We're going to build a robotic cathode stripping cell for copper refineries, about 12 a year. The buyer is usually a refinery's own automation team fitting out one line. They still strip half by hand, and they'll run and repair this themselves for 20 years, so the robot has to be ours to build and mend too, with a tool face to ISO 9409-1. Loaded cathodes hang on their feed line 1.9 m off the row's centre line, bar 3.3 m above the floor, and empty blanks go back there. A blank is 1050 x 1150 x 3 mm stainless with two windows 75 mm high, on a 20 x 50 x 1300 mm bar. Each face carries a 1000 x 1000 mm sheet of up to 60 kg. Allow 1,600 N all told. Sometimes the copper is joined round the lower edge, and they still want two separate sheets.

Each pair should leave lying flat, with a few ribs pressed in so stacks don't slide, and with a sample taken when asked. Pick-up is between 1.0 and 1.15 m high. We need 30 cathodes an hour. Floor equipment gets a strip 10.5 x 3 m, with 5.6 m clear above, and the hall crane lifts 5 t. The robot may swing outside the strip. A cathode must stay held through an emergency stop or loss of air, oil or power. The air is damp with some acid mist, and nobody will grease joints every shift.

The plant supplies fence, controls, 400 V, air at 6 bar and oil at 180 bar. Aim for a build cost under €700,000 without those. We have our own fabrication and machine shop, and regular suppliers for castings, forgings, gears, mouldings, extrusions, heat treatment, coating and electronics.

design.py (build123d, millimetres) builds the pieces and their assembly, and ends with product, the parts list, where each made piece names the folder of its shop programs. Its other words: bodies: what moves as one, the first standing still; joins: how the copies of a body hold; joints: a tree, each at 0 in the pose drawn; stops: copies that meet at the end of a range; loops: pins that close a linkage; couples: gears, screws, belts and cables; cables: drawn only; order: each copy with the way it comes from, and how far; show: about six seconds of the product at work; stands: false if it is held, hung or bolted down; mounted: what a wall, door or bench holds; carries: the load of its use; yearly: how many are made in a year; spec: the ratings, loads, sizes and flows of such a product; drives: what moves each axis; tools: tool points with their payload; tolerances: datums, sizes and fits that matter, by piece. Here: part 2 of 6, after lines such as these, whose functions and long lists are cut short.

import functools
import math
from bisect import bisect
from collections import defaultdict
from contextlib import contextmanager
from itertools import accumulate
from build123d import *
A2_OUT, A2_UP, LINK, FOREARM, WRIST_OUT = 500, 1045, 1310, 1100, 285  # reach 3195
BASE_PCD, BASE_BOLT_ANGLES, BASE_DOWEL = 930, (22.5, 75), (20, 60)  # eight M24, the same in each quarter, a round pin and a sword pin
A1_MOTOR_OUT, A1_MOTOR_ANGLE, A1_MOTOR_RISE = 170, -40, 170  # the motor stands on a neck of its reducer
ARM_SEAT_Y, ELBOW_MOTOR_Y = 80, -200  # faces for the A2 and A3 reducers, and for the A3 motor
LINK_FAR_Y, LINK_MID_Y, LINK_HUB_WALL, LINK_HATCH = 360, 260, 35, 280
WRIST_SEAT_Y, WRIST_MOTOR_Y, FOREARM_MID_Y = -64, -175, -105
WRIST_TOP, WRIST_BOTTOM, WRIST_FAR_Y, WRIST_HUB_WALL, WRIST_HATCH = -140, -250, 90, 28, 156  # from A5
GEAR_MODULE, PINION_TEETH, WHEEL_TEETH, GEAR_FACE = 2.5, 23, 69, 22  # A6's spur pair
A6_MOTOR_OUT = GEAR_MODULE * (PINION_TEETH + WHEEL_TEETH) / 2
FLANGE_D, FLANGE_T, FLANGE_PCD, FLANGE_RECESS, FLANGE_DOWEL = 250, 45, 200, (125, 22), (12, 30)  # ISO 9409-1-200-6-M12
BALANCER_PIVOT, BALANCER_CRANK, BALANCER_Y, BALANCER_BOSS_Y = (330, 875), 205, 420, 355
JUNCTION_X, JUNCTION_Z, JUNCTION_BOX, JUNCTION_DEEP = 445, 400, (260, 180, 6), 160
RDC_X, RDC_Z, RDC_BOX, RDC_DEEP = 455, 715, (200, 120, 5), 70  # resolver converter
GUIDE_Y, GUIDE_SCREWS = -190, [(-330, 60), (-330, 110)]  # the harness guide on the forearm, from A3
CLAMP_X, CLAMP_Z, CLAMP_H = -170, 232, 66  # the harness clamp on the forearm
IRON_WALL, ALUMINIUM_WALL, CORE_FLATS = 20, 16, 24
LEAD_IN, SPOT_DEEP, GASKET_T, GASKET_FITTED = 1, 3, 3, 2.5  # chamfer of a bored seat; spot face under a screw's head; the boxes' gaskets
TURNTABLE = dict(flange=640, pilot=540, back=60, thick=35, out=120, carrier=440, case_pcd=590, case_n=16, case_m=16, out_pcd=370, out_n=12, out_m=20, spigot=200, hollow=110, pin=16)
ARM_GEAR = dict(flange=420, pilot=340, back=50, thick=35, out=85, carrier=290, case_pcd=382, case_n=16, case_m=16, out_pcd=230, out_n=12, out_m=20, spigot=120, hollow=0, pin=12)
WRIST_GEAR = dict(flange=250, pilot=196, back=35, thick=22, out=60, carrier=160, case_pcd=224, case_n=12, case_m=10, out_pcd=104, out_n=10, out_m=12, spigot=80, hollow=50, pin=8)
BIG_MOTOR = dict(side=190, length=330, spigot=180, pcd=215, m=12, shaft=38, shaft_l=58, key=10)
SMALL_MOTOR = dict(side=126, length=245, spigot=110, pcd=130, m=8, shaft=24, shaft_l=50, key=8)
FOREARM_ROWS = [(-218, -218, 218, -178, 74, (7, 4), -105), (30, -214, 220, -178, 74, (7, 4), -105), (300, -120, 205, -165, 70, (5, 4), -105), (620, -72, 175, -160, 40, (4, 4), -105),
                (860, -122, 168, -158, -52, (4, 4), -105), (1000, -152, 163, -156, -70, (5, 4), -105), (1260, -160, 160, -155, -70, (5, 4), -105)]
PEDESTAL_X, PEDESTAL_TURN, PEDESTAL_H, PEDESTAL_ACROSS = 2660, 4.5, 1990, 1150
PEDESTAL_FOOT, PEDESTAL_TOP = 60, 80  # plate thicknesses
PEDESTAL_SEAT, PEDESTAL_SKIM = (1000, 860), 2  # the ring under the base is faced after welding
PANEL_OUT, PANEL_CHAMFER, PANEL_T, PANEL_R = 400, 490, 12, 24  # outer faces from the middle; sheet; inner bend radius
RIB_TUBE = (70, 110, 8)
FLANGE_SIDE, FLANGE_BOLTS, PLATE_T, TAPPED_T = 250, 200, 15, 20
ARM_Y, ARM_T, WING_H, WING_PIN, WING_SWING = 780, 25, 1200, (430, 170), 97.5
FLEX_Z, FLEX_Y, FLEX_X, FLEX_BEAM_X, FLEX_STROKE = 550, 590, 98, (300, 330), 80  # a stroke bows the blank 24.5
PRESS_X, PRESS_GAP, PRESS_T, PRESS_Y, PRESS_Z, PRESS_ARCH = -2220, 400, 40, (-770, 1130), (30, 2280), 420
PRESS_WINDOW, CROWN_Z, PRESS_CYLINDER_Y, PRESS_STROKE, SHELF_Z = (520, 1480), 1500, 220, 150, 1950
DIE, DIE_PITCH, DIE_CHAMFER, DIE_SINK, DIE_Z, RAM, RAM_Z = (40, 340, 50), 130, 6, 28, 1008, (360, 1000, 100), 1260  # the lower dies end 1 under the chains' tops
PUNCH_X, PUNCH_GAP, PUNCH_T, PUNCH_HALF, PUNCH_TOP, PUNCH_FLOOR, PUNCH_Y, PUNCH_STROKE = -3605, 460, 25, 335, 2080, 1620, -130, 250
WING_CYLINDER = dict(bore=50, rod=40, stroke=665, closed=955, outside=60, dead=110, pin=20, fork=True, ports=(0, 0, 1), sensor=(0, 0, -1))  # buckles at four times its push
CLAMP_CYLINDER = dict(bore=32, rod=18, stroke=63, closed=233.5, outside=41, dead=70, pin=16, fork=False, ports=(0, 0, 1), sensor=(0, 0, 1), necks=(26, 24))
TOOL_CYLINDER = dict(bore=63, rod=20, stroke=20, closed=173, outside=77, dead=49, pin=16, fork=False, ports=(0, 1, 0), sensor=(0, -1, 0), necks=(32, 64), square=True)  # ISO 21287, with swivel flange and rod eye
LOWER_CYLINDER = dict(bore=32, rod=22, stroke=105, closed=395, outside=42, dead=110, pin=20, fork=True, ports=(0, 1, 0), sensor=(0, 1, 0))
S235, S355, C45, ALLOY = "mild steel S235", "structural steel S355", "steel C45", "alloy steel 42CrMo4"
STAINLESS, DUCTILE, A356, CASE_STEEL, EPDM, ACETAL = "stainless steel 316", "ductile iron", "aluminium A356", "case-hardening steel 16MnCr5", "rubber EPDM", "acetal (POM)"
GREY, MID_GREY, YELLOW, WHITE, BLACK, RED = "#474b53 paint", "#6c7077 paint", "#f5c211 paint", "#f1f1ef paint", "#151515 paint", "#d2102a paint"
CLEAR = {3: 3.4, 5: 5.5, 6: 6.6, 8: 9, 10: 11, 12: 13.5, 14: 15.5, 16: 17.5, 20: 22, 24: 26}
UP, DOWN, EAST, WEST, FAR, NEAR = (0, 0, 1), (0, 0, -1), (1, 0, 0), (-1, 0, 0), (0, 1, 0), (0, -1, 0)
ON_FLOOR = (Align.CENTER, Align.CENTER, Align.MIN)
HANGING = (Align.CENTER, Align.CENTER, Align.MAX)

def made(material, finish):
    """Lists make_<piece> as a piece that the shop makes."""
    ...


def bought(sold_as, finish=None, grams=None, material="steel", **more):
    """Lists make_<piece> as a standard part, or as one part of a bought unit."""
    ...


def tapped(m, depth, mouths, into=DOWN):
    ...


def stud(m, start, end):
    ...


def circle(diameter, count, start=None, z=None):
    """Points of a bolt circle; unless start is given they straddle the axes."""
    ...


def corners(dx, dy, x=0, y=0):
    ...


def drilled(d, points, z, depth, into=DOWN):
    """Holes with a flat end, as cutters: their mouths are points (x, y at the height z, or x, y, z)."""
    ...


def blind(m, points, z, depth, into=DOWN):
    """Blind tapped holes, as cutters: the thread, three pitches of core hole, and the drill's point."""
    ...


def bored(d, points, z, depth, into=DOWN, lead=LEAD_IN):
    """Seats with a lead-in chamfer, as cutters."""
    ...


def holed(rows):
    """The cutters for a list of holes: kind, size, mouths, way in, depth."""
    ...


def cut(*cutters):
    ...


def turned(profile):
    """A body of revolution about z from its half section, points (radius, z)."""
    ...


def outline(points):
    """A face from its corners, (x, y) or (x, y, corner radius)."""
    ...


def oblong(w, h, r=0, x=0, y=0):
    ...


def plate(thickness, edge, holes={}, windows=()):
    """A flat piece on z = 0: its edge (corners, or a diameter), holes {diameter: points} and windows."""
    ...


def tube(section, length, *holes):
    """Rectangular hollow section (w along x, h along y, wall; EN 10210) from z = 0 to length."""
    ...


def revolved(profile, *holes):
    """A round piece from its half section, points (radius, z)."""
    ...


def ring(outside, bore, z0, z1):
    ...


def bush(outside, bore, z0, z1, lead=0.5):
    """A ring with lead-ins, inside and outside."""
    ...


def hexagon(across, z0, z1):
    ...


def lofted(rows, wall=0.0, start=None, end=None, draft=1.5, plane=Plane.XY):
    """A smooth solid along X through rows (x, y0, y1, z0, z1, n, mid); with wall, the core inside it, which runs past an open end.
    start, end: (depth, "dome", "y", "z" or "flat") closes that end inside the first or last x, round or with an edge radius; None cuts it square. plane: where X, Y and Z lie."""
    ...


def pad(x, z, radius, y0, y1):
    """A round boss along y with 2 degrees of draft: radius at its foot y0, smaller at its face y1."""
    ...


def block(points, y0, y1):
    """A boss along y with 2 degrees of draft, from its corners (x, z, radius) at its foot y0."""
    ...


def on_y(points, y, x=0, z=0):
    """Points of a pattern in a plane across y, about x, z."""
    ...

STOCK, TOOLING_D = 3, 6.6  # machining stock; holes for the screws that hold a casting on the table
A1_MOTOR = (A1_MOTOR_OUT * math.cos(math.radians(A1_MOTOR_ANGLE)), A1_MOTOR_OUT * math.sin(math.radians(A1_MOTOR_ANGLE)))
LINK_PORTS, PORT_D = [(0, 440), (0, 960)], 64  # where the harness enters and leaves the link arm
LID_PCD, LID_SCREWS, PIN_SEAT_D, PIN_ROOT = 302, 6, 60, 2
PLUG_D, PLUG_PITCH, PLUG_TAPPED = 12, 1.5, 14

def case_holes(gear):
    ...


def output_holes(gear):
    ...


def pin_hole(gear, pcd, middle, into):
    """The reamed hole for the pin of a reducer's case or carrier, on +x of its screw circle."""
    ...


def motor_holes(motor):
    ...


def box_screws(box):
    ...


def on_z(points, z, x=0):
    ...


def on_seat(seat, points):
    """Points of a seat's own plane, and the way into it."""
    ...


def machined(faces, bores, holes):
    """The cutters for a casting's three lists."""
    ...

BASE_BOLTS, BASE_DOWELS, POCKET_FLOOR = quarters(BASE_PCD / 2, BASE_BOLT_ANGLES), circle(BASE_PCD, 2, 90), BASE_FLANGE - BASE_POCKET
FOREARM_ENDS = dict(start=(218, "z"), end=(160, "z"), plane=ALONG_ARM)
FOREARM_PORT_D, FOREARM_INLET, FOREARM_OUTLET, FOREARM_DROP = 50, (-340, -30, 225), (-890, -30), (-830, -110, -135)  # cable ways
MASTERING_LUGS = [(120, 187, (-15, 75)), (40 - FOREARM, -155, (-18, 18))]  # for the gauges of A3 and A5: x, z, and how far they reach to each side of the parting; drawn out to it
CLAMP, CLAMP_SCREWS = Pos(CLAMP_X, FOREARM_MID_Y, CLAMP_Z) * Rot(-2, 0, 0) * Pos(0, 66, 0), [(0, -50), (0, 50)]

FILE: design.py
FOREARM_SEATS = [(0, ARM_GEAR, ARM_SEAT_Y, BIG_MOTOR, ELBOW_MOTOR_Y), (-FOREARM, WRIST_GEAR, WRIST_SEAT_Y, SMALL_MOTOR, WRIST_MOTOR_Y)]
FOREARM_FACES = [*(((x, y, 0), FAR, gear["flange"] + 6, gear["pilot"] - 2 * STOCK) for x, gear, y, _, _ in FOREARM_SEATS), *(((x, y, 0), NEAR, 1.4 * m["side"], m["spigot"] - 2 * STOCK) for x, _, _, m, y in FOREARM_SEATS)]
FOREARM_BORES = [*(((x, y, 0), NEAR, gear["pilot"], gear["back"] + 2) for x, gear, y, _, _ in FOREARM_SEATS), *(((x, y, 0), FAR, m["spigot"], 10) for x, _, _, m, y in FOREARM_SEATS)]
FOREARM_HOLES = [*(("tap", gear["case_m"], on_y(case_holes(gear), y, x), NEAR, 2 * gear["case_m"]) for x, gear, y, _, _ in FOREARM_SEATS), *(("tap", m["m"], on_y(motor_holes(m), y, x), FAR, 2 * m["m"]) for x, _, _, m, y in FOREARM_SEATS),
                 ("tap", 8, on_y(GUIDE_SCREWS, GUIDE_Y), FAR, 18), ("tap", 8, *on_seat(CLAMP, CLAMP_SCREWS), 16), ("drill", FOREARM_PORT_D, [FOREARM_INLET], DOWN, 100), ("drill", FOREARM_PORT_D, on_y([FOREARM_OUTLET], -30), NEAR, 70),
                 ("drill", 36, [FOREARM_DROP], UP, 70), *(pin_hole(gear, "case_pcd", (x, y, 0), NEAR) for x, gear, y, _, _ in FOREARM_SEATS)]


@functools.cache
def forearm_outside():
    with BuildPart() as arm:
        add(lofted(FOREARM_ROWS, **FOREARM_ENDS))
        for (x, gear, seat, motor, face), collar in zip(FOREARM_SEATS, (178, 128)):
            add([pad(x, 0, gear["flange"] / 2 + (seat - FOREARM_MID_Y) / 40, FOREARM_MID_Y, seat + STOCK), pad(x, 0, collar, FOREARM_MID_Y, face + 12), pad(x, 0, 0.7 * motor["side"], face + 20, face - STOCK)])
        add(block(oblong(50, 100, 20, GUIDE_SCREWS[0][0], 85), FOREARM_MID_Y, GUIDE_Y))
        add([block(oblong(56, 70, 8, CLAMP_X, CLAMP_Z - 35), FOREARM_MID_Y, FOREARM_MID_Y + y) for y in (-20, 132)])
        add([block(oblong(40, 90, 16, x, z), FOREARM_MID_Y, FOREARM_MID_Y + y) for x, z, ends in MASTERING_LUGS for y in ends])
    return arm.part


@functools.cache
def forearm_room():
    with BuildPart() as room:
        add(lofted(FOREARM_ROWS, ALUMINIUM_WALL, **FOREARM_ENDS))
        for x, gear, seat, motor, face in FOREARM_SEATS:
            cut(Solid.make_cone(gear["flange"] / 2 + 22, gear["flange"] / 2 + 4, 3.3 * gear["case_m"], Plane((x, seat, 0), z_dir=NEAR)))
            add(drilled(gear["pilot"] - 2 * STOCK, [(x, seat + STOCK, 0)], 0, gear["back"] + 14, NEAR) + drilled(motor["spigot"] - 2 * STOCK, [(x, face - STOCK, 0)], 0, 60, FAR))
    return room.part


@made(A356, WHITE)
def make_forearm():
    with BuildPart() as arm:
        add(forearm_outside())
        cut(forearm_room())
        for cutters in machined(FOREARM_FACES, FOREARM_BORES, FOREARM_HOLES):
            cut(cutters)
    return arm.part


A6_MOTOR_X, WRIST_LID_PCD, WRIST_NEAR_Y, DRUM_D, MOTOR_BOSS_D, PINION_ROOM = -WRIST_OUT - A6_MOTOR_OUT, 180, WRIST_SEAT_Y + WRIST_GEAR["out"], 270, 172, 84
WRIST_CHAMBER = WRIST_BOTTOM + WRIST_GEAR["back"] + GEAR_FACE + 13
WRIST_NECK = [(-235, WRIST_TOP - 25, 10), (-200, WRIST_BOTTOM + 20, 10), (215, -75, 125), (20, 225, 125), (-235, WRIST_TOP + 20, 20)]
A6_SEAT, A6_MOTOR_SEAT = (-WRIST_OUT, 0, WRIST_BOTTOM), (A6_MOTOR_X, 0, WRIST_TOP)
ROOF, TUBE_SEAL = (-WRIST_OUT, 0, WRIST_TOP - STOCK), (30, 47, 7)  # the seal round A6's centre tube: shaft, seat, width
OIL_PORTS = [(Vector(-WRIST_OUT, 0, WRIST_BOTTOM + high), Vector(1, 0).rotate(Axis.Z, turn)) for high, turn in ((47, 80), (62, 105), (40, 130))]  # level, filler and drain: height on the axis, way out
WRIST_FACES = [(A6_SEAT, DOWN, DRUM_D, WRIST_GEAR["pilot"] - 2 * STOCK), (A6_MOTOR_SEAT, UP, MOTOR_BOSS_D, PINION_ROOM), ((0, WRIST_NEAR_Y, 0), NEAR, 168, WRIST_GEAR["spigot"] - 2 * STOCK), ((0, WRIST_FAR_Y, 0), FAR, 206, WRIST_HATCH)]
WRIST_BORES = [(A6_SEAT, UP, WRIST_GEAR["pilot"], WRIST_GEAR["back"] + 2), (A6_MOTOR_SEAT, DOWN, SMALL_MOTOR["spigot"], 6), ((0, WRIST_NEAR_Y, 0), FAR, WRIST_GEAR["spigot"], 12), (ROOF, DOWN, TUBE_SEAL[1], TUBE_SEAL[2] + 3)]
WRIST_HOLES = [("tap", 10, on_z(case_holes(WRIST_GEAR), WRIST_BOTTOM, -WRIST_OUT), UP, 20), ("tap", 8, on_z(motor_holes(SMALL_MOTOR), WRIST_TOP, A6_MOTOR_X), DOWN, 16), ("tap", 6, on_y(circle(WRIST_LID_PCD, 4), WRIST_FAR_Y), NEAR, 14),
               ("drill", CLEAR[12], on_y(output_holes(WRIST_GEAR), WRIST_NEAR_Y), FAR, WRIST_HUB_WALL - WRIST_NEAR_Y), ("spot", 26, on_y(output_holes(WRIST_GEAR), WRIST_HUB_WALL), NEAR, SPOT_DEEP),
               pin_hole(WRIST_GEAR, "out_pcd", (0, WRIST_NEAR_Y, 0), FAR), pin_hole(WRIST_GEAR, "case_pcd", A6_SEAT, UP), *(("plug", PLUG_D, [tuple(middle + out * DRUM_D / 2)], tuple(-out), 42) for middle, out in OIL_PORTS)]
ROOF_HOLE = ("drill", TUBE_SEAL[0] + 4, [ROOF], DOWN, 39)


def between_roofs(z0, z1):
    """A slab whose top and bottom fall away from y = 0 with the draft."""
    drop = 150 * math.tan(math.radians(1.1))
    return Solid.extrude(Face(Wire.make_polygon([(-500, y, z) for y, z in ((0, z0), (150, z0 + drop), (150, z1 - drop), (0, z1), (-150, z1 - drop), (-150, z0 + drop))])), (400, 0, 0))


@functools.cache
def wrist_outside():
    with BuildPart() as wrist:
        add(drilled(DRUM_D, [(-WRIST_OUT, 0)], WRIST_TOP, 130)[0] & between_roofs(WRIST_BOTTOM - 5, WRIST_TOP - STOCK))
        add(Pos(A6_MOTOR_X, 0) * turned([(0, WRIST_BOTTOM + 8), (48, WRIST_BOTTOM + 14), (MOTOR_BOSS_D / 2, WRIST_BOTTOM + 74), (MOTOR_BOSS_D / 2, WRIST_TOP + 10), (0, WRIST_TOP + 10)]) & between_roofs(WRIST_BOTTOM, WRIST_TOP + 4.5))
        add([block(WRIST_NECK, 0, WRIST_FAR_Y - 6), pad(0, 0, 103, WRIST_FAR_Y - 20, WRIST_FAR_Y + STOCK), pad(0, 0, 84, 0, WRIST_NEAR_Y - STOCK)])
    return wrist.part


@functools.cache
def gear_chamber():
    return drilled(WRIST_GEAR["pilot"] - 2 * STOCK, [(-WRIST_OUT, 0)], WRIST_CHAMBER, 76)[0] + drilled(PINION_ROOM, [(A6_MOTOR_X, 0)], WRIST_TOP + 5, 79)[0]


@functools.cache
def wrist_room():
    with BuildPart() as room:
        add(Plane.XZ.offset(-ALUMINIUM_WALL) * Solid.extrude(Face(outline(WRIST_NECK[2:4] + [(-235, WRIST_TOP + 20, 25), (-235, WRIST_CHAMBER - 4, 22), (-190, WRIST_CHAMBER - 4), (-190, WRIST_BOTTOM + 24, 22)]).outer_wire().offset_2d(-ALUMINIUM_WALL - 2)), (0, 0, -50)))
        cut(pad(0, 0, 92, 0, WRIST_HUB_WALL))
        add(drilled(WRIST_HATCH, [(0, WRIST_FAR_Y + STOCK, 0)], 0, 40, NEAR) + drilled(WRIST_GEAR["spigot"] - 2 * STOCK, [(0, WRIST_NEAR_Y - STOCK, 0)], 0, 45, FAR))
    return room.part


@made(A356, WHITE)
def make_wrist_housing():
    with BuildPart() as wrist:
        add(wrist_outside())
        cut(gear_chamber(), wrist_room())
        for cutters in machined(WRIST_FACES, WRIST_BORES, [ROOF_HOLE, *WRIST_HOLES]):
            cut(cutters)
    return wrist.part


# ================================================================ arm: motors and reducers
PILOT_PLAY = 0.16  # of a spigot in its milled bore


def motor_body(m, side, z0, z1):
    """A square length of the housing, its corners cut back for the screws."""
    back = m["pcd"] / math.sqrt(8) - m["m"] - 1
    notch = [(side / 2, -back), (side / 2, back), (back + 6, back), (back, back + 6)]
    return Solid.extrude(Face(Wire.make_polygon([Vector(x, y, z0).rotate(Axis.Z, a) for a in (0, 90, 180, 270) for x, y in [*notch[1:], (back, side / 2)]])), (0, 0, z1 - z0))


def motor_stations(m):
    """From the flange: front bearing, winding, rear bearing, brake, resolver."""
    return [(start := round(a * m["length"]), start + round(b * m["length"])) for a, b in ((0.04, 0.06), (0.14, 0.44), (0.62, 0.06), (0.71, 0.12), (0.87, 0.07))]


def motor_housing(m):
    side, length, seat = m["side"], m["length"], m["shaft"]
    front, winding, rear, brake, resolver = motor_stations(m)
    with BuildPart() as housing:
        with BuildSketch():
            Rectangle(side, side)
            Circle(0.66 * side, mode=Mode.INTERSECT)
        extrude(amount=1.5 * m["m"])
        add([motor_body(m, side - 2, 1, 0.7 * length), motor_body(m, side - 10, 0.7 * length, 0.7 * length + 4), motor_body(m, side - 2, 0.7 * length + 4, length - 14)])
        spigot = (m["spigot"] - PILOT_PLAY) / 2
        add([*drilled(0.62 * side, [(0, 0)], length, 15), turned([(0, -4), (spigot - LEAD_IN, -4), (spigot, LEAD_IN - 4), (spigot, 0), (0, 0)])])
        add(hexagon(0.12 * side, length, length + 5))  # the screw over the rotor's end
        add(drilled(0.2 * side, [(u, side / 2 + 24, length - 45) for u in (-0.15 * side, 0.15 * side)], 0, 28, NEAR))  # power and resolver plugs
        cut(drilled(CLEAR[m["m"]], motor_holes(m), 0, 1.5 * m["m"], UP))
        cut(turned([(0, -4), (seat / 2 + 2, -4), (seat / 2 + 2, front[0]), (seat, front[0]), (seat, front[1] + 2), (0.4 * side, front[1] + 2), (0.4 * side, rear[0] - 2), (seat, rear[0] - 2), (seat, rear[1]), (0.7 * seat, rear[1]),
                    (0.7 * seat, brake[0]), (0.33 * side, brake[0]), (0.33 * side, resolver[0] - 3), (0.18 * side, resolver[0] - 3), (0.18 * side, resolver[1] + 3), (0, resolver[1] + 3)]))
    return housing.part


def motor_rotor(m):
    r, (front, winding, rear, _, resolver) = m["shaft"] / 2, motor_stations(m)
    with BuildPart() as rotor:
        add(turned([(0, -m["shaft_l"]), (r - 1, -m["shaft_l"]), (r, 1 - m["shaft_l"]), (r, -6), (r + 1, -6), (r + 1, front[1] + 0.05), (r + 5, front[1] + 0.05), (r + 5, winding[0] + 8), (0.23 * m["side"], winding[0] + 8),
                    (0.23 * m["side"], winding[1] - 8), (r + 5, winding[1] - 8), (r + 5, rear[0] - 0.05), (r + 1, rear[0] - 0.05), (r + 1, resolver[1]), (0, resolver[1])]))
        add(Solid.make_box(7, m["key"] - 0.04, m["shaft_l"] - 18, Plane((r - 4, 0.02 - m["key"] / 2, 4 - m["shaft_l"]))))  # key, DIN 6885
    return rotor.part


def motor_bearing(m):
    front = motor_stations(m)[0]
    return ring(2 * m["shaft"], m["shaft"] + 2.06, 0, front[1] - front[0])


def motor_stator(m):
    return ring(0.8 * m["side"], 0.46 * m["side"] + 2, *motor_stations(m)[1])


def motor_brake(m):
    return ring(0.66 * m["side"], m["shaft"] + 2.6, *motor_stations(m)[3])


def motor_resolver(m):
    return ring(0.36 * m["side"], m["shaft"] + 2.6, *motor_stations(m)[4])


LARGE_SERVO = "AC servo motor, frame 190, 600 V, 40 Nm, 110 Nm peak, 3500 rpm, with 24 V holding brake and resolver"
SMALL_SERVO = "AC servo motor, frame 126, 600 V, 12 Nm, 32 Nm peak, 4500 rpm, with 24 V holding brake and resolver"


@bought(LARGE_SERVO, BLACK, 9000, "aluminium")
def make_large_motor_housing():
    return motor_housing(BIG_MOTOR)


@bought(LARGE_SERVO, "copper", 16500)
def make_large_motor_stator():
    return motor_stator(BIG_MOTOR)


@bought(LARGE_SERVO, "bright steel", 8800)
def make_large_motor_rotor():
    return motor_rotor(BIG_MOTOR)


@bought(LARGE_SERVO, "bright steel", 450)
def make_large_motor_bearing():
    return motor_bearing(BIG_MOTOR)


@bought(LARGE_SERVO, "blackened steel", 3400)
def make_large_motor_brake():
    return motor_brake(BIG_MOTOR)


@bought(LARGE_SERVO, "zinc steel", 400)
def make_large_motor_resolver():
    return motor_resolver(BIG_MOTOR)


@bought(SMALL_SERVO, BLACK, 3000, "aluminium")
def make_small_motor_housing():
    return motor_housing(SMALL_MOTOR)


@bought(SMALL_SERVO, "copper", 4900)
def make_small_motor_stator():
    return motor_stator(SMALL_MOTOR)


@bought(SMALL_SERVO, "bright steel", 2500)
def make_small_motor_rotor():
    return motor_rotor(SMALL_MOTOR)


@bought(SMALL_SERVO, "bright steel", 150)
def make_small_motor_bearing():
    return motor_bearing(SMALL_MOTOR)


@bought(SMALL_SERVO, "blackened steel", 1100)
def make_small_motor_brake():
    return motor_brake(SMALL_MOTOR)


@bought(SMALL_SERVO, "zinc steel", 200)
def make_small_motor_resolver():
    return motor_resolver(SMALL_MOTOR)


def gear_stations(g):
    """Inner face of the cover, the two main bearings, their width, and the case's bore radius."""
    cover = -g["back"] + (24 if g["back"] > 40 else 10)
    wide = round(0.18 * (g["out"] + g["back"]))
    return cover, (cover + 8, g["out"] - 18 - wide), wide, g["carrier"] / 2 + round(0.32 * (g["pilot"] - g["carrier"]))


def locating_pin(g, pcd, z, way):
    # a sword pin: its two lands clock the reducer, and leave its distance from the pilot free
    d = g["pin"]
    r, length = d / 2 - 0.02, way * d
    diamond = Solid.extrude(outline([(0.4 * d, 0), (0, 0.6 * d), (-0.4 * d, 0), (0, -0.6 * d)]), (0, 0, length))
    return Pos(g[pcd] / 2, 0, z) * (turned([(0, 0), (r, 0), (r, length - way), (r - 1, length), (0, length)]) & diamond)


def reducer_case(g, *holes):
    cover, bearings, wide, bore = gear_stations(g)
    pilot, end = (g["pilot"] - PILOT_PLAY) / 2, g["out"] - 6
    with BuildPart() as case:
        add(turned([(0, -g["back"]), (pilot - 1, -g["back"]), (pilot, 1 - g["back"]), (pilot, 0), (g["flange"] / 2, 0), (g["flange"] / 2, g["thick"]), (pilot, g["thick"]), (pilot, end), (bore - 4, end), (bore - 4, bearings[1] + wide),
                    (bore, bearings[1] + wide), (bore, bearings[0]), (bore - 4, bearings[0]), (bore - 4, cover), (0, cover)]))
        add(locating_pin(g, "case_pcd", 0, -1))
        add(drilled(16, [(0, 2 - pilot, (g["thick"] + end) / 2)], 0, 22, NEAR))  # mastering cartridge: inside, its feeler finds a notch in the carrier
        cut(drilled(CLEAR[g["case_m"]], case_holes(g), 0, g["thick"], UP), *holes)
    return case.part


def reducer_carrier(g, *holes):
    cover, bearings, wide, _ = gear_stations(g)
    r, spigot, hollow = g["carrier"] / 2, (g["spigot"] - PILOT_PLAY) / 2, g["hollow"] / 2
    between = (bearings[0] + wide + 0.05, bearings[1] - 0.05)
    with BuildPart() as carrier:
        add(turned([(hollow, cover + 6), (r, cover + 6), (r, between[0]), (r + 5, between[0]), (r + 5, between[1]), (r, between[1]), (r, g["out"]), (spigot, g["out"]), (spigot, g["out"] + 9), (spigot - 1, g["out"] + 10), (hollow, g["out"] + 10)]))
        add(locating_pin(g, "out_pcd", g["out"], 1))
        cut(drilled(g["out_m"], output_holes(g), g["out"], 2 * g["out_m"]), *holes)
    return carrier.part


def carrier_threads(g):
    return tapped(g["out_m"], 2 * g["out_m"], circle(g["out_pcd"], g["out_n"], z=g["out"]))


def reducer_bearing(g):
    _, _, wide, bore = gear_stations(g)
    return ring(2 * bore, g["carrier"] + 0.08, 0, wide)


def reducer_seal(g):
    """A lip seal, drawn free: the carrier spreads its lip."""
    bore, r, z = gear_stations(g)[3] - 4, g["carrier"] / 2, g["out"] - 17
    return revolved([(bore, z), (bore, z + 10), (r + 1, z + 10), (r - 2.2, z + 4), (r + 1, z)])


def input_gear(m, d, face, end, *collar):
    """The reducer's input: a keyed hub for the motor whose flange lies at z = face. The motor slides in and out; a collar keeps the hub in the reducer."""
    start = face + 7
    keyway = Solid.make_box(m["shaft"] / 2 + 3.3, m["key"], m["shaft_l"] - 4, Plane((0, -m["key"] / 2, start)))
    return revolved([(0, start), (d / 2, start), *collar, (d / 2, end), (0, end)], drilled(m["shaft"] + 0.04, [(0, 0)], start, m["shaft_l"] - 4, UP), keyway)


def ring_groove(sizes, z):
    """An O-ring's groove in a face at z that looks down."""
    bore, _, wide, deep = sizes
    return ring(bore + 2 * wide, bore, z, z + deep)


def o_ring(sizes):
    """Drawn free, on the floor of its groove in the face z = 0."""
    bore, cord, _, deep = sizes
    with BuildPart() as seal:
        with Locations((0, 0, deep - cord / 2)):
            Torus((bore + cord) / 2, cord / 2)
    return seal.part


A1_INPUT = (A1_MOTOR[0], -A1_MOTOR[1])  # the A1 reducer hangs upside down
A1_NECK = -TURNTABLE["back"] - A1_MOTOR_RISE
A1_MOTOR_HOLES = [(A1_INPUT[0] + u, A1_INPUT[1] + v, A1_NECK) for u, v in circle(BIG_MOTOR["pcd"], 4, 45 - A1_MOTOR_ANGLE)]
ARM_MOTOR_HOLES = circle(BIG_MOTOR["pcd"], 4, z=-ARM_GEAR["back"])
INPUT_D, WRIST_INPUT_D = 60, 48
INPUT_COLLAR = [(INPUT_D / 2, 0), (35, 0), (35, 8), (INPUT_D / 2, 8)]
COLLAR_GROOVE = (72, -0.1, 8.1)
WRIST_COVER = gear_stations(WRIST_GEAR)[0]
WRIST_COLLAR = [(WRIST_INPUT_D / 2, WRIST_COVER + 0.1), (29, WRIST_COVER + 0.1), (29, WRIST_COVER + 5.5), (WRIST_INPUT_D / 2, WRIST_COVER + 5.5)]
WHEEL_Z = -WRIST_GEAR["back"] - 3 - GEAR_FACE
# O-rings: bore and cord, and their grooves' width and depth; squeezed by a fifth
CASE_RING, MOTOR_RING = (200, 3, 4, 2.4), (BIG_MOTOR["spigot"], 2, 2.7, 1.6)
A1_REDUCER = "hollow cycloidal reducer 640, offset input, 230:1, 7000 Nm, with main bearings and mastering cartridge"
ARM_REDUCER = "cycloidal reducer 420, 240:1, 9000 Nm, with main bearings for 15 kNm of tilt and mastering cartridge"
WRIST_REDUCER = "hollow cycloidal reducer 250, 171:1 or 40:1, 1800 Nm, with main bearings and mastering cartridge"


@bought(A1_REDUCER, WHITE, 88000, threads=tapped(12, 22, A1_MOTOR_HOLES, UP))
def make_base_reducer_case():
    side = BIG_MOTOR["side"]
    with BuildPart() as case:
        with BuildSketch(Plane.XY.offset(A1_NECK)):
            with Locations(A1_INPUT):
                RectangleRounded(side, side, 20, rotation=-A1_MOTOR_ANGLE)
            Circle(TURNTABLE["pilot"] / 2 - 2, mode=Mode.INTERSECT)
        extrude(amount=A1_MOTOR_RISE)
        add(reducer_case(TURNTABLE, drilled(TURNTABLE["hollow"], [(0, 0)], -TURNTABLE["back"], 24, UP)))
        cut(drilled(BIG_MOTOR["spigot"], [A1_INPUT], A1_NECK, A1_MOTOR_RISE + 24, UP), drilled(12, A1_MOTOR_HOLES, 0, 22, UP))
    return case.part


@bought(A1_REDUCER, "steel", 135000, threads=carrier_threads(TURNTABLE))
def make_base_reducer_carrier():
    return reducer_carrier(TURNTABLE, ring(2 * A1_MOTOR_OUT + INPUT_D + 2, 2 * A1_MOTOR_OUT - INPUT_D - 2, -40, 21), ring(2 * A1_MOTOR_OUT + COLLAR_GROOVE[0], 2 * A1_MOTOR_OUT - COLLAR_GROOVE[0], *COLLAR_GROOVE[1:]))


@bought(A1_REDUCER, "bright steel", 8500)
def make_base_reducer_bearing():
    return reducer_bearing(TURNTABLE)


@bought(A1_REDUCER, "black rubber", 500, "rubber NBR")
def make_base_reducer_seal():
    return reducer_seal(TURNTABLE)


@bought(A1_REDUCER, "bright steel", 4900)
def make_base_reducer_input():
    return input_gear(BIG_MOTOR, INPUT_D, A1_NECK, 20, *INPUT_COLLAR)


@bought(ARM_REDUCER, WHITE, 32000, threads=tapped(12, 22, ARM_MOTOR_HOLES, UP))
def make_arm_reducer_case():
    return reducer_case(ARM_GEAR, drilled(BIG_MOTOR["spigot"], [(0, 0)], -ARM_GEAR["back"], 24, UP), drilled(12, ARM_MOTOR_HOLES, 0, 22, UP), ring_groove(MOTOR_RING, -ARM_GEAR["back"]))


@bought(ARM_REDUCER, "steel", 58000, threads=carrier_threads(ARM_GEAR))
def make_arm_reducer_carrier():
    return reducer_carrier(ARM_GEAR, drilled(INPUT_D + 2, [(0, 0)], 51, 90), ring(COLLAR_GROOVE[0], INPUT_D, *COLLAR_GROOVE[1:]))


@bought(ARM_REDUCER, "bright steel", 2400)
def make_arm_reducer_bearing():
    return reducer_bearing(ARM_GEAR)


@bought(ARM_REDUCER, "black rubber", 180, "rubber NBR")
def make_arm_reducer_seal():
    return reducer_seal(ARM_GEAR)


@bought(ARM_REDUCER, "bright steel", 1600)
def make_shoulder_reducer_input():
    return input_gear(BIG_MOTOR, INPUT_D, -ARM_GEAR["back"], 50, *INPUT_COLLAR)


@bought(ARM_REDUCER, "bright steel", 6600)
def make_elbow_reducer_input():
    return input_gear(BIG_MOTOR, INPUT_D, ELBOW_MOTOR_Y - ARM_SEAT_Y, 50, *INPUT_COLLAR)


@bought(WRIST_REDUCER, WHITE, 7500)
def make_wrist_reducer_case():
    return reducer_case(WRIST_GEAR, drilled(WRIST_INPUT_D + 0.08, [(0, 0)], -WRIST_GEAR["back"], 12, UP), ring_groove(CASE_RING, 0))


@bought(WRIST_REDUCER, "steel", 11000, threads=carrier_threads(WRIST_GEAR))
def make_wrist_reducer_carrier():
    return reducer_carrier(WRIST_GEAR)


@bought(WRIST_REDUCER, "bright steel", 700)
def make_wrist_reducer_bearing():
    return reducer_bearing(WRIST_GEAR)


@bought(WRIST_REDUCER, "black rubber", 80, "rubber NBR")
def make_wrist_reducer_seal():
    return reducer_seal(WRIST_GEAR)


@bought(WRIST_REDUCER, "bright steel", 1900)
def make_pitch_reducer_input():
    return input_gear(SMALL_MOTOR, WRIST_INPUT_D, WRIST_MOTOR_Y - WRIST_SEAT_Y, 40, *WRIST_COLLAR)


@bought(WRIST_REDUCER, "bright steel", 750)
def make_flange_reducer_input():
    with BuildPart() as sleeve:
        add(turned([(17, WHEEL_Z), (WRIST_INPUT_D / 2, WHEEL_Z), *WRIST_COLLAR, (WRIST_INPUT_D / 2, 40), (17, 40)]))
        add(Solid.make_box(7, 11.96, GEAR_FACE - 2, Plane((WRIST_INPUT_D / 2 - 4, -5.98, WHEEL_Z + 1))))  # key, DIN 6885
    return sleeve.part


TUBE_BORE, TUBE_TOP = 24, WRIST_BOTTOM - WRIST_TOP - 2


@bought(WRIST_REDUCER, "bright steel", 650)
def make_flange_reducer_tube():
    # turns with the flange: it keeps the tool's lines off the fast input sleeve and out of the oil
    way, r, collar, end = TUBE_BORE / 2, TUBE_SEAL[0] / 2, WRIST_GEAR["hollow"] / 2, WRIST_GEAR["out"] + 10
    return revolved([(way, TUBE_TOP + 2), (way + 1, TUBE_TOP), (r - 1.4, TUBE_TOP), (r, TUBE_TOP + 4), (r, 44), (collar, 44), (collar, end), (way + 6, end), (way, end - 6, 8)])


def shaft_seal(shaft, seat, wide):
    """DIN 3760 A; the oil side faces +z."""
    r, high = shaft / 2, (seat - shaft) / 2
    case = [(0.93, 0), (1, 0.1), (1, 0.9), (0.93, 1), (0.76, 1), (0.72, 0.95), (0.72, 0.28)]
    lip = [(0.3, 0.28), (0.25, 0.42), (0.4, 0.6), (0.36, 0.88), (0.3, 0.95), (0.23, 0.95), (0, 0.72), (0.205, 0.28), (0.22, 0)]
    return revolved([(r + a * high, b * wide) for a, b in case] + [(r + a * wide, b * wide) for a, b in lip])


INPUT_SEAL = (INPUT_D, 80, 8)


@bought("rotary shaft seal 30 x 47 x 7, type A, nbr", "black rubber", 15.8, "rubber")
def make_tube_seal():
    return shaft_seal(*TUBE_SEAL)


@bought("rotary shaft seal 60 x 80 x 8, type A, fkm", "black rubber", 42, "rubber FKM")
def make_input_seal():
    return shaft_seal(*INPUT_SEAL)


@bought("O-ring 200 x 3, NBR 70", "black rubber", 5.6, "rubber NBR")
def make_case_o_ring():
    return o_ring(CASE_RING)

@bought("O-ring 180 x 2, FKM 75", "black rubber", 3.3, "rubber FKM")
def make_motor_o_ring():
    return o_ring(MOTOR_RING)


@bought("taper screw plug DIN906 M12x1.5, steel, hexagon socket 6", "blackened steel", 6.9, S235, threads=[{"male": True, "d": PLUG_D, "pitch": PLUG_PITCH, "taper": "1:16", "from": [0, 0, 0], "to": [0, 0, -10]}])
def make_oil_plug():
    r = PLUG_D / 2
    return revolved([(0, -10), (r - 1, -10), (r, -9.1), (r, -0.9), (r - 0.8, 0), (0, 0)], hexagon(6, -5, 0))


# ================================================================ arm: turned and cut pieces
GEAR_BACKLASH = 0.2


def toothed(teeth):
    """Involute teeth, 20 degrees; one tooth lies on +x."""
    pitch, angle = GEAR_MODULE * teeth / 2, math.radians(20)
    base, root, tip = pitch * math.cos(angle), pitch - 1.25 * GEAR_MODULE, pitch + GEAR_MODULE
    involute = lambda a: math.tan(a) - a
    half = lambda r: (math.pi * GEAR_MODULE / 2 - GEAR_BACKLASH) / 2 / pitch + involute(angle) - involute(math.acos(min(base / r, 1)))
    radii, edges = [root + (tip - root) * k / 6 for k in range(7)], []
    for k in range(teeth):
        on = lambda r, a: Vector(r, 0).rotate(Axis.Z, math.degrees(a) + k * 360 / teeth)
        edges += [Edge.make_spline([on(r, -half(r)) for r in radii]), Edge.make_three_point_arc(on(tip, -half(tip)), on(tip, 0), on(tip, half(tip))), Edge.make_spline([on(r, half(r)) for r in radii[::-1]]),
                  Edge.make_three_point_arc(on(root, half(root)), on(root, math.pi / teeth), on(root, 2 * math.pi / teeth - half(root)))]
    return Face(Wire(edges))


def keyway(bore, key, z0, z1):
    return Solid.make_box(bore / 2 + 3.3, key, z1 - z0, Plane((0, -key / 2, z0)))


PINION_HUB, PINION_L, PINION_TIGHT, WHEEL_TIGHT = 44, 66, 0.01, 0.04  # both gears are keyed and run in oil; the pinion is a light push fit
PINION_SCREW = ("drill", 6, [(PINION_HUB / 2, 0, 48)], WEST, 8)  # its set screw bears on the motor's key


@made(CASE_STEEL, "steel")
def make_flange_pinion():
    with BuildPart() as pinion:
        extrude(toothed(PINION_TEETH), GEAR_FACE, dir=UP)
        Cylinder(PINION_HUB / 2, PINION_L, align=ON_FLOOR)
        cut(drilled(SMALL_MOTOR["shaft"] - PINION_TIGHT, [(0, 0)], PINION_L, PINION_L), keyway(SMALL_MOTOR["shaft"], SMALL_MOTOR["key"], 0, PINION_L), holed([PINION_SCREW]))
    return pinion.part


@made(CASE_STEEL, "steel")
def make_flange_wheel():
    with BuildPart() as wheel:
        extrude(toothed(WHEEL_TEETH), GEAR_FACE, dir=UP)
        cut(drilled(WRIST_INPUT_D - WHEEL_TIGHT, [(0, 0)], GEAR_FACE, GEAR_FACE), keyway(WRIST_INPUT_D, 12, 0, GEAR_FACE))
    return wheel.part


COVER_D, COVER_T, COVER_SPIGOT, COVER_WAY = 245, 14, 10, INPUT_D + 4


@made("aluminium 6061-T6", "aluminium")
def make_input_cover():
    # closes the elbow reducer where the shoulder's has its motor, on the same O-ring
    spigot, seat, wide = (BIG_MOTOR["spigot"] - PILOT_PLAY) / 2, INPUT_SEAL[1] / 2, INPUT_SEAL[2] + 2
    profile = [(COVER_WAY / 2, -COVER_SPIGOT), (spigot - LEAD_IN, -COVER_SPIGOT), (spigot, LEAD_IN - COVER_SPIGOT), (spigot, 0), (COVER_D / 2, 0), (COVER_D / 2, COVER_T), (seat + LEAD_IN, COVER_T), (seat, COVER_T - LEAD_IN), (seat, COVER_T - wide),
               (COVER_WAY / 2, COVER_T - wide)]
    return revolved(profile, drilled(CLEAR[12], motor_holes(BIG_MOTOR), COVER_T, COVER_T))


FLANGE_HOLES, FLANGE_PIN = circle(FLANGE_PCD, 6, 0), circle(FLANGE_PCD, 1, 30)
FLANGE_JIG = [("drill", CLEAR[12], on_z(output_holes(WRIST_GEAR), FLANGE_T), DOWN, FLANGE_T - FLANGE_RECESS[1]), ("tap", 12, on_z(FLANGE_HOLES, 0), UP, 24), ("ream", FLANGE_DOWEL[0], on_z(FLANGE_PIN, 0), UP, 15),
              pin_hole(WRIST_GEAR, "out_pcd", (0, 0, FLANGE_T), DOWN)]


@made(C45, "zinc steel")
def make_tool_flange():
    g, r = WRIST_GEAR, FLANGE_D / 2
    (recess, deep), pilot, way = FLANGE_RECESS, g["spigot"] / 2, g["hollow"] / 2
    return revolved([(way, deep), (recess / 2, deep), (recess / 2, LEAD_IN), (recess / 2 + LEAD_IN, 0), (r - 1, 0), (r, 1), (r, FLANGE_T - 1), (r - 1, FLANGE_T), (pilot + LEAD_IN, FLANGE_T), (pilot, FLANGE_T - LEAD_IN), (pilot, FLANGE_T - 11),
                     (way, FLANGE_T - 11)], holed(FLANGE_JIG))


# DIN 471: groove, thickness, height of the lugs, width opposite the gap, plier holes, gap
CIRCLIPS = {20: (19, 1.2, 4, 2.6, 2, 3.6), 45: (42.5, 1.75, 6.7, 4.7, 2.5, 5.6)}


def pin_end(d, z):
    """The half section from a circlip's groove at z to the pin's chamfered end."""
    groove, thick, *_ = CIRCLIPS[d]
    r, end = d / 2 - 0.03, z + thick + 6
    return [(r, z), (groove / 2, z), (groove / 2, z + thick + 0.1), (r, z + thick + 0.1), (r, end - 1), (r - 1, end), (0, end)]


def pin_root(back, d):
    """The corner between a pin's shoulder and its journal; under a spherical bearing it is rounded."""
    return (d / 2 - 0.03, back[-1][1], *([1] if d == BALL_BORE else []))


def pin(back, d, groove_z):
    """A pin from its half section behind the journal, the journal's diameter and the place of its groove."""
    return revolved([*back, pin_root(back, d), *pin_end(d, groove_z)])


def circlip(d):
    groove, thick, lug, back, hole, gap = CIRCLIPS[d]
    inner, off = groove / 2, gap / 2 + hole
    with BuildPart() as clip:
        with BuildSketch() as flat:
            with Locations((0, 0.2 * back)):
                Circle(inner + 0.8 * back)
            with Locations((-off, -0.6 * inner), (off, -0.6 * inner)):
                Rectangle(2 * hole, inner + lug, align=(Align.CENTER, Align.MAX))
            Circle(inner + lug, mode=Mode.INTERSECT)
            Circle(inner, mode=Mode.SUBTRACT)
            Rectangle(gap, inner + 2 * lug, align=(Align.CENTER, Align.MAX), mode=Mode.SUBTRACT)
            fillet(flat.vertices(), 0.15 * back)
            down = math.sqrt((inner + lug - hole) ** 2 - off ** 2)
            with Locations((-off, -down), (off, -down)):
                Circle(hole / 2, mode=Mode.SUBTRACT)
        extrude(amount=thick)
    return clip.part


@bought("shaft circlip DIN 471 20 x 1.2, groove 19 x 1.3", "blackened spring steel", 1.308, "spring steel", flexible=True)
def make_small_circlip():
    return circlip(20)


@bought("shaft circlip DIN 471 45 x 1.75, groove 42.5 x 1.85", "blackened spring steel", 7.219, "spring steel", flexible=True)
def make_large_circlip():
    return circlip(45)


SPHERICAL = "spherical plain bearing GE45, 45 x 68 x 32, PTFE lined, needs no grease, 360 kN"
BALL_BORE, BALL_D, BALL_SEAT, BALL_WIDE, BALL_RING, BALL_SHOULDER = 45, 60, 68, 32, 25, 54


@bought(SPHERICAL, "chrome", 190, "bearing steel 100Cr6")
def make_spherical_inner_ring():
    with BuildPart() as inner:
        Sphere(BALL_D / 2)
        Cylinder(BALL_D, BALL_WIDE, mode=Mode.INTERSECT)
        cut([c for s in (-1, 1) for c in bored(BALL_BORE, [(0, 0)], s * BALL_WIDE / 2, BALL_WIDE / 2, (0, 0, -s), 1.1)])
    return inner.part


@bought(SPHERICAL, "bright steel", 200, "bearing steel 100Cr6")
def make_spherical_outer_ring():
    with BuildPart() as outer:
        add(bush(BALL_SEAT + 0.06, BALL_BORE, -BALL_RING / 2, BALL_RING / 2, 1))
        Sphere(BALL_D / 2 + 0.03, mode=Mode.SUBTRACT)
    return outer.part


BALANCER_D, BALANCER_BORE, BALANCER_ROD, REAR_EYE, ROD_EYE, VESSEL_OUT = 100, 60, 40, (140, 60), (100, 40), 33
BALANCER_LENGTH = math.hypot(BALANCER_PIVOT[0] + A2_OUT, BALANCER_PIVOT[1] - A2_UP) - BALANCER_CRANK
PIVOT_COLLAR, CRANK_COLLAR = (BALANCER_Y - BALL_WIDE / 2 - face for face in (BALANCER_BOSS_Y, LINK_FAR_Y))


def pressed_end(length, collar):
    """The half section of a pin's seat, 0.08 tight in its bore, and of its coned collar."""
    r = PIN_SEAT_D / 2
    return [(0, -length), (r - 1, -length), (r + 0.04, 3 - length), (r + 0.04, 0, PIN_ROOT), (r + 5, 0), (r + 5, 6), (BALL_SHOULDER / 2, collar)]


# at 46 kN: 140 MPa in the seats, 80 MPa in the journals
PIVOT_PIN = pressed_end(76, PIVOT_COLLAR), BALL_BORE, PIVOT_COLLAR + BALL_WIDE
CRANK_PIN = pressed_end(124, CRANK_COLLAR), BALL_BORE, CRANK_COLLAR + BALL_WIDE


@made(ALLOY, "steel")
def make_balancer_pivot():
    return pin(*PIVOT_PIN)


@made(ALLOY, "steel")
def make_crank_pin():
    return pin(*CRANK_PIN)


# Charged to 200 bar, it pulls 31 kN with the link arm upright, 39 kN (7.8 kNm) with it level and 46 kN at the end of A2's range.
# Of the 15.1 kNm that arm and 300 kg ask at full reach, A2's drive is left with 7.4 at most; its bearings take 14.5 kNm of tilt.
COUNTERBALANCE = "hydropneumatic counterbalance cylinder 60/40 x 300, two gas vessels of 0.95 l, 300 bar"


def bearing_seat(wide):
    """The seat of a spherical bearing in an eye, with a shoulder on its -z side."""
    return bored(BALL_SEAT, [(0, 0)], wide / 2, (wide + BALL_RING) / 2) + drilled(BALL_SEAT - 4, [(0, 0)], 0, wide)


@bought(COUNTERBALANCE, BLACK, 43000)
def make_balancer_barrel():
    r = BALANCER_D / 2
    with BuildPart() as barrel:
        Cylinder(REAR_EYE[0] / 2, REAR_EYE[1])
        add(Rot(0, 90, 0) * turned([(0, 45), (r - 6, 45), (r, 51), (r, 100), (r - 8, 108), (r - 8, 440), (r, 448), (r, 520), (0, 520)]))
        for side in (-1, 1):
            with BuildPart(mode=Mode.PRIVATE) as vessel:
                Cylinder(66, 270)
                fillet(vessel.edges().filter_by(GeomType.CIRCLE), 52)
                Cylinder(16, 320)
            add(Pos(250, side * 140, VESSEL_OUT) * Rot(0, 90, 0) * vessel.part)
            with Locations((435, side * 110, VESSEL_OUT - 8)):
                Box(56, 160, 80)  # the vessel's port block
        cut(bearing_seat(REAR_EYE[1]), drilled(BALANCER_BORE, [(75, 0, 0)], 0, 385, EAST), drilled(BALANCER_ROD + 0.08, [(450, 0, 0)], 0, 70, EAST))
    return barrel.part


@bought(COUNTERBALANCE, "chrome", 7500)
def make_balancer_rod():
    with BuildPart() as rod:
        Cylinder(ROD_EYE[0] / 2, ROD_EYE[1])
        add(drilled(BALANCER_ROD - 0.02, [(-40, 0, 0)], 0, BALANCER_LENGTH - 125, WEST) + drilled(BALANCER_BORE - 0.1, [(85 - BALANCER_LENGTH, 0, 0)], 0, 60, EAST))
        cut(bearing_seat(ROD_EYE[1]))
    return rod.part


@made(S235, WHITE)
def make_hub_lid():
    return plate(4, LID_PCD + 22, {CLEAR[6]: circle(LID_PCD, LID_SCREWS)})


@made(S235, WHITE)
def make_wrist_lid():
    return plate(4, WRIST_LID_PCD + 20, {CLEAR[6]: circle(WRIST_LID_PCD, 4)})


@made(STAINLESS, "brushed stainless steel")
def make_harness_guide():
    edge = [(-690, 0, 8), (-240, 0, 8), (-240, 50, 8), (-300, 50, 8), (-300, 235, 8), (-265, 235, 8), (-265, 285, 8), (-640, 285, 8), (-640, 235, 8), (-360, 235, 8), (-360, 50, 8), (-690, 50, 8)]
    return plate(4, edge, {CLEAR[8]: GUIDE_SCREWS})


@bought("hose clamp block for 50 mm conduit", "black plastic", 450, "PA6")
def make_harness_clamp():
    with BuildPart() as clamp:
        Box(50, 124, CLAMP_H, align=ON_FLOOR)
        fillet(clamp.edges().filter_by(Axis.X).group_by(Axis.Z)[-1], 4)
        cut(drilled(54, [(25, 0, CLAMP_H / 2)], 0, 50, WEST), drilled(CLEAR[8], CLAMP_SCREWS, CLAMP_H, CLAMP_H))
    return clamp.part


def liner(hole, length):
    # a length of rubber tube, squeezed into a port where the harness could chafe
    return ring(hole + 0.6, hole - 5, -length, 0)


@bought("rubber liner tube for a 64 hole, 22 long", "black rubber", 14, "rubber NBR")
def make_link_liner():
    return liner(PORT_D, 22)


@bought("rubber liner tube for a 60 hole, 96 long", "black rubber", 58, "rubber NBR")
def make_column_liner():
    return liner(60, 96)


@bought("rubber liner tube for a 50 hole, 15 long", "black rubber", 8, "rubber NBR")
def make_punch_liner():
    return liner(LID_PORT_D, PLATE_T)


@bought("rubber liner tube for a 50 hole, 26 long", "black rubber", 13, "rubber NBR")
def make_forearm_liner():
    return liner(FOREARM_PORT_D, 26)


# The cables' places in the boxes' ports: diameter, distance from the middle, angle. Five motor cables, then converter, air and field bus; five resolver cables, then the converter's.
HARNESS = [*((d, 18, 72 * k) for k, d in enumerate((14, 14, 14, 11, 11))), (8, 0, 0), (8, 22, 252), (7, 22, 180)]
RESOLVER_LEADS = [*((7, 12, 180 - 45 * k) for k in range(5)), (8, 12, 270)]


def in_port(lead):
    return circle(2 * lead[1], 1, lead[2])[0]


def grommet(hole, leads):
    # seals a box against the casting behind it
    return revolved([(0, -20), (hole / 2 - 1, -20), (hole / 2 + 0.3, -17), (hole / 2 + 0.3, 0), (hole / 2 + 4, 0), (hole / 2 + 4, 3), (0, 3)], *(drilled(lead[0] + 0.1, [in_port(lead)], 3, 23) for lead in leads))


@bought("slit cable grommet for a 60 hole, eight cables", "black rubber", 48, EPDM)
def make_junction_grommet():
    return grommet(60, HARNESS)


@bought("slit cable grommet for a 44 hole, six cables", "black rubber", 36, EPDM)
def make_converter_grommet():
    return grommet(44, RESOLVER_LEADS)


def gasket(box, m):
    """A frame with an ear round each of the box's screws; drawn free."""
    (x, y), ear = (box[0] / 2 - 10, box[1] / 2 - 10), 17
    corner = [(x, y - ear), (x - ear, y - ear), (x - ear, y)]
    window = [(i * u, j * v) for i, j in ((1, 1), (-1, 1), (-1, -1), (1, -1)) for u, v in corner[::i * j]]
    return plate(GASKET_T, oblong(*box[:2], 1.5 * box[2]), {CLEAR[m]: box_screws(box)}, [window])


@made(EPDM, "black rubber")
def make_junction_gasket():
    return gasket(JUNCTION_BOX, 8)


@made(EPDM, "black rubber")
def make_converter_gasket():
    return gasket(RDC_BOX, 6)


MOTOR_PLUG_Z = 105


@made(S235, WHITE)
def make_junction_box():
    side, z = -JUNCTION_BOX[0] / 2, MOTOR_PLUG_Z - GASKET_FITTED
    return tube(JUNCTION_BOX, JUNCTION_DEEP - 2 * GASKET_FITTED, drilled(44, [(side, 0, z)], 0, 8, EAST), drilled(6, [(side, v, z) for v in (-58, 58)], 0, 8, EAST))


PLUG_XS = (-15, 55)


@made(S235, WHITE)
def make_junction_lid():
    return plate(6, oblong(*JUNCTION_BOX[:2], 9), {CLEAR[8]: box_screws(JUNCTION_BOX), 30: [(x, 0) for x in PLUG_XS], 6: [(x, v) for x in PLUG_XS for v in (-58, 58)]})


def plug(wide, high):
    """A heavy-duty connector: its bulkhead base with two screws, and the locked hood with its gland."""
    with BuildPart() as hood:
        Box(wide, 134, 6, align=ON_FLOOR)
        Box(wide - 4, 102, high, align=ON_FLOOR)
        fillet(hood.edges().group_by(Axis.Z)[-1], 8)
        add(drilled(0.55 * wide, [(0, -50, 0.62 * high)], 0, 42, NEAR))
        add(Solid.make_box(wide + 6, 60, 12, Plane((-wide / 2 - 3, -30, 22))))  # locking lever
        cut(drilled(CLEAR[6], [(0, -58), (0, 58)], 6, 6), drilled(12, [(0, -58), (0, 58)], 6, high, UP))
    return hood.part


@bought("heavy-duty motor connector, 1000 V 80 A, keyed, IP65, base with gasket and hood", BLACK, 1400, "aluminium")
def make_motor_plug():
    return plug(100, 110)


@bought("heavy-duty data and air connector, 24 V, keyed, IP65, base with gasket and hood", BLACK, 600, "aluminium")
def make_data_plug():
    return plug(56, 90)


BOARD, BOARD_HOLES = (140, 80, 1.6), corners(130, 70)


@made(S235, WHITE)
def make_converter_box():
    return tube(RDC_BOX, RDC_DEEP - 2 * GASKET_FITTED)


@made(S235, WHITE)
def make_converter_lid():
    return plate(6, oblong(*RDC_BOX[:2], 7.5), {CLEAR[6]: box_screws(RDC_BOX), 3: BOARD_HOLES})


@bought("hexagon standoff M3 x 10, male and female", "brass", 2, "brass", threads=stud(3, (0, 0, -5), (0, 0, 0)) + tapped(3, 7, [(0, 0, 10)]))
def make_board_standoff():
    with BuildPart() as standoff:
        add(hexagon(5.5, 0, 10))
        Cylinder(1.5, 5, align=HANGING)
        cut(drilled(3, [(0, 0)], 10, 7))
    return standoff.part


@made("FR4", "green")
def make_converter_board():
    return plate(BOARD[2], oblong(*BOARD[:2]), {3.2: BOARD_HOLES})


# ================================================================ pedestal
def octagon(across):
    return [(*p, 10) for p in circle(across / math.cos(math.pi / 8), 8)]


PANEL_H = PEDESTAL_H + PEDESTAL_SKIM - PEDESTAL_FOOT - PEDESTAL_TOP
PEDESTAL_EARTH, FOOT_EARTH = (130, 530), (0, 112)  # earth screws
PANEL_CORNER = PANEL_CHAMFER * math.sqrt(2) - PANEL_OUT
PANEL_FLANGE = (PANEL_OUT - PANEL_CORNER) / math.sqrt(2) - 0.5


@made(S235, GREY)
def make_pedestal_foot():
    with BuildPart() as foot:
        add(plate(PEDESTAL_FOOT, octagon(PEDESTAL_ACROSS), {500: [(0, 0)]}))
        cut(blind(8, [PEDESTAL_EARTH], PEDESTAL_FOOT, 16))
    return foot.part


SEAT_FACE, PEDESTAL_TOOLING = ((0, 0, PEDESTAL_TOP - PEDESTAL_SKIM), UP, *PEDESTAL_SEAT), ("drill", 9, circle(700, 8, z=PEDESTAL_TOP), DOWN, PEDESTAL_TOP)
SEAT_DOWELS = ("ream", BASE_DOWEL[0], on_z(BASE_DOWELS, SEAT_FACE[0][2]), DOWN, BASE_DOWEL[1] / 2 + 2)


@made(S235, GREY)
def make_pedestal_top():
    with BuildPart() as top:
        add(plate(PEDESTAL_TOP, octagon(PEDESTAL_ACROSS), {500: [(0, 0)], 24: BASE_BOLTS}))
        cut(*machined([SEAT_FACE], [], [PEDESTAL_TOOLING, SEAT_DOWELS]))
    return top.part


@bought("diamond locating pin 20 x 60, hardened and ground, shank p6, head g6 and relieved to two lands", "bright steel", 130)
def make_sword_pin():
    # it clocks the base about the round pin, and leaves the two pins' distance free by 0.2
    d, length = BASE_DOWEL
    shank, head = d / 2 + 0.015, d / 2 - 0.005
    relief = Solid.extrude(Face(Wire.make_polygon([(x * d, y * d, length / 2) for x, y in ((-0.6, 0), (0, 0.4), (0.6, 0), (0.6, 0.6), (-0.6, 0.6))])), (0, 0, length / 2))
    with BuildPart() as sword:
        add(revolved([(0, 0), (0.4 * d, 0), (shank, 0.1 * d), (shank, length / 2), (head, length / 2), (head, length - 0.1 * d), (0.4 * d, length), (0, length)]))
        cut(relief, Rot(0, 0, 180) * relief)
    return sword.part


@made(S235, GREY)
def make_pedestal_panel():
    slant, t = PANEL_FLANGE / math.sqrt(2), PANEL_T / math.sqrt(2)
    half = [(PANEL_CORNER, -PANEL_OUT, PANEL_R + PANEL_T), (PANEL_CORNER + slant, slant - PANEL_OUT), (PANEL_CORNER + slant - t, slant + t - PANEL_OUT), (PANEL_CORNER - PANEL_T * math.tan(math.pi / 8), PANEL_T - PANEL_OUT, PANEL_R)]
    return plate(PANEL_H, half + [(-x, *rest) for x, *rest in half[::-1]])


@made(S235, GREY)
def make_pedestal_rib():
    return tube(RIB_TUBE, PANEL_H)


@made(S235, GREY)
def make_anchor_plate():
    return plate(PLATE_T, oblong(95, 120, x=47.5), {CLEAR[24]: [(55, 0)]})


@made(S235, GREY)
def make_anchor_cheek():
    return plate(PLATE_T, [(0, 0), (80, 0), (80, 10), (14, 45), (0, 45)])


# ================================================================ cylinders, pins and other bought parts that several modules use
FORK_EAR, FORK_NECKS = 20, (85, 85)  # from the fork's middle to that of one ear; from the pins to barrel and rod
FORK_THREADS = tapped(8, 15, [(0, 25, FORK_EAR)], NEAR) + tapped(8, 15, [(0, -25, FORK_EAR)], FAR)


def pinned_lengths(c):
    """From the rear pin: the barrel's two ends; and the piston's length, which is also the base's."""
    neck = c.get("necks", FORK_NECKS)[0]
    return neck, neck + c["stroke"] + c["dead"], 0.3 * c["bore"]


def pinned_sockets(c):
    """The two ports and the sensor's socket: place on the axis, way out, and how far."""
    start, end, _ = pinned_lengths(c)
    return [((x, 0, 0), c[side], c["outside"] / 2 + (14 if c["fork"] else 7)) for x, side in ((start + 16, "ports"), (end - 16, "ports"), (start + 50, "sensor"))]


def cylinder_end(c, reach):
    """An eye or fork round the pin at the origin, with its neck reaching along x."""
    high, wide = (50, 54) if c["fork"] else (30, 19.6)
    with BuildPart(mode=Mode.PRIVATE) as end:
        with BuildSketch():
            Circle(high / 2)
            with Locations((reach / 2, 0)):
                Rectangle(abs(reach), high if c["fork"] else 20)
            Circle(c["pin"] / 2 + (0 if c["fork"] else 0.03), mode=Mode.SUBTRACT)
        extrude(amount=wide / 2, both=True)
        if c["fork"]:
            Box(150, 60, ARM_T + 1, mode=Mode.SUBTRACT)
            cut(drilled(8, [(0, high, FORK_EAR)], 0, 2 * high, NEAR))  # for the set screw on the pin, from either side
    return end.part


def pinned_barrel(c):
    start, end, piston = pinned_lengths(c)
    outside = c["outside"]
    with BuildPart() as barrel:
        add(cylinder_end(c, start + 1))
        with BuildSketch(Plane.YZ.offset(start)):
            RectangleRounded(outside, outside, outside / 8) if c.get("square") else Circle(outside / 2)
        extrude(amount=end - start)
        if c["fork"]:
            add(drilled(outside + 14, [(end - 130, 0, 0)], 0, 130, EAST))  # gland and cushion
        for middle, out, far in pinned_sockets(c):
            add(drilled(22 if c["fork"] else 14, [middle], 0, far, out))
        cut(drilled(c["bore"], [(start + piston, 0, 0)], 0, c["stroke"] + piston, EAST), drilled(c["rod"] + 0.08, [(end, 0, 0)], 0, end - start - 2 * piston, WEST))
    return barrel.part


def pinned_rod(c):
    start, _, piston = pinned_lengths(c)
    back, neck = start + piston - c["closed"], c.get("necks", FORK_NECKS)[1]
    with BuildPart() as rod:
        add(cylinder_end(c, -neck))
        add(drilled(c["rod"], [(back, 0, 0)], 0, 2 - back - neck, EAST) + drilled(c["bore"] - 0.08, [(back, 0, 0)], 0, piston, EAST))
    return rod.part


WING_CYLINDER_NAME = "hydraulic cylinder 50/40 x 665, fork ends for 20 mm pins, cushioned, with holding valve and absolute position transducer, 180 bar"
CLAMP_CYLINDER_NAME = "hydraulic cylinder 32/18 x 63, eye ends for 16 mm pins, with holding valve and position sensor, 180 bar"
TOOL_CYLINDER_NAME = "compact air cylinder ISO 21287, 63/20 x 20, swivel flange and rod eye for 16 mm pins, with position sensor and pilot check valves, 1870 N at 6 bar"
LOWER_CYLINDER_NAME = "hydraulic cylinder 32/22 x 105, fork ends for 20 mm pins, cushioned, with holding valve and position transducer, 180 bar"


@bought(WING_CYLINDER_NAME, GREY, 8800, threads=FORK_THREADS)
def make_wing_barrel():
    return pinned_barrel(WING_CYLINDER)


@bought(WING_CYLINDER_NAME, "dark grey steel", 9200, threads=FORK_THREADS)
def make_wing_rod():
    return pinned_rod(WING_CYLINDER)


@bought(CLAMP_CYLINDER_NAME, BLACK, 1000)
def make_clamp_barrel():
    return pinned_barrel(CLAMP_CYLINDER)


@bought(CLAMP_CYLINDER_NAME, "chrome", 480)
def make_clamp_rod():
    return pinned_rod(CLAMP_CYLINDER)


@bought(TOOL_CYLINDER_NAME, BLACK, 950, "aluminium")
def make_tool_barrel():
    return pinned_barrel(TOOL_CYLINDER)


@bought(TOOL_CYLINDER_NAME, "chrome", 520)
def make_tool_rod():
    return pinned_rod(TOOL_CYLINDER)


@bought(LOWER_CYLINDER_NAME, BLACK, 3100, threads=FORK_THREADS)
def make_lowering_barrel():
    return pinned_barrel(LOWER_CYLINDER)


@bought(LOWER_CYLINDER_NAME, "dark grey steel", 1900, threads=FORK_THREADS)
def make_lowering_rod():
    return pinned_rod(LOWER_CYLINDER)


# cylinders on a front flange, whose face is z = 0; reach: the rod's end, drawn in
FLEX_CYLINDER = dict(bore=50, rod=32, stroke=FLEX_STROKE, flange=104, m=10, reach=FLEX_BEAM_X[1] - FLEX_X + 18)
PRESS_CYLINDER = dict(bore=100, rod=56, stroke=PRESS_STROKE, flange=176, m=16, reach=CROWN_Z + PRESS_T - RAM_Z - RAM[2])
PUNCH_CYLINDER = dict(PRESS_CYLINDER, stroke=PUNCH_STROKE, spigot=80)


def flange_holes(c, x=0, y=0):
    return corners(c["flange"] - 2.5 * c["m"], c["flange"] - 2.5 * c["m"], x, y)
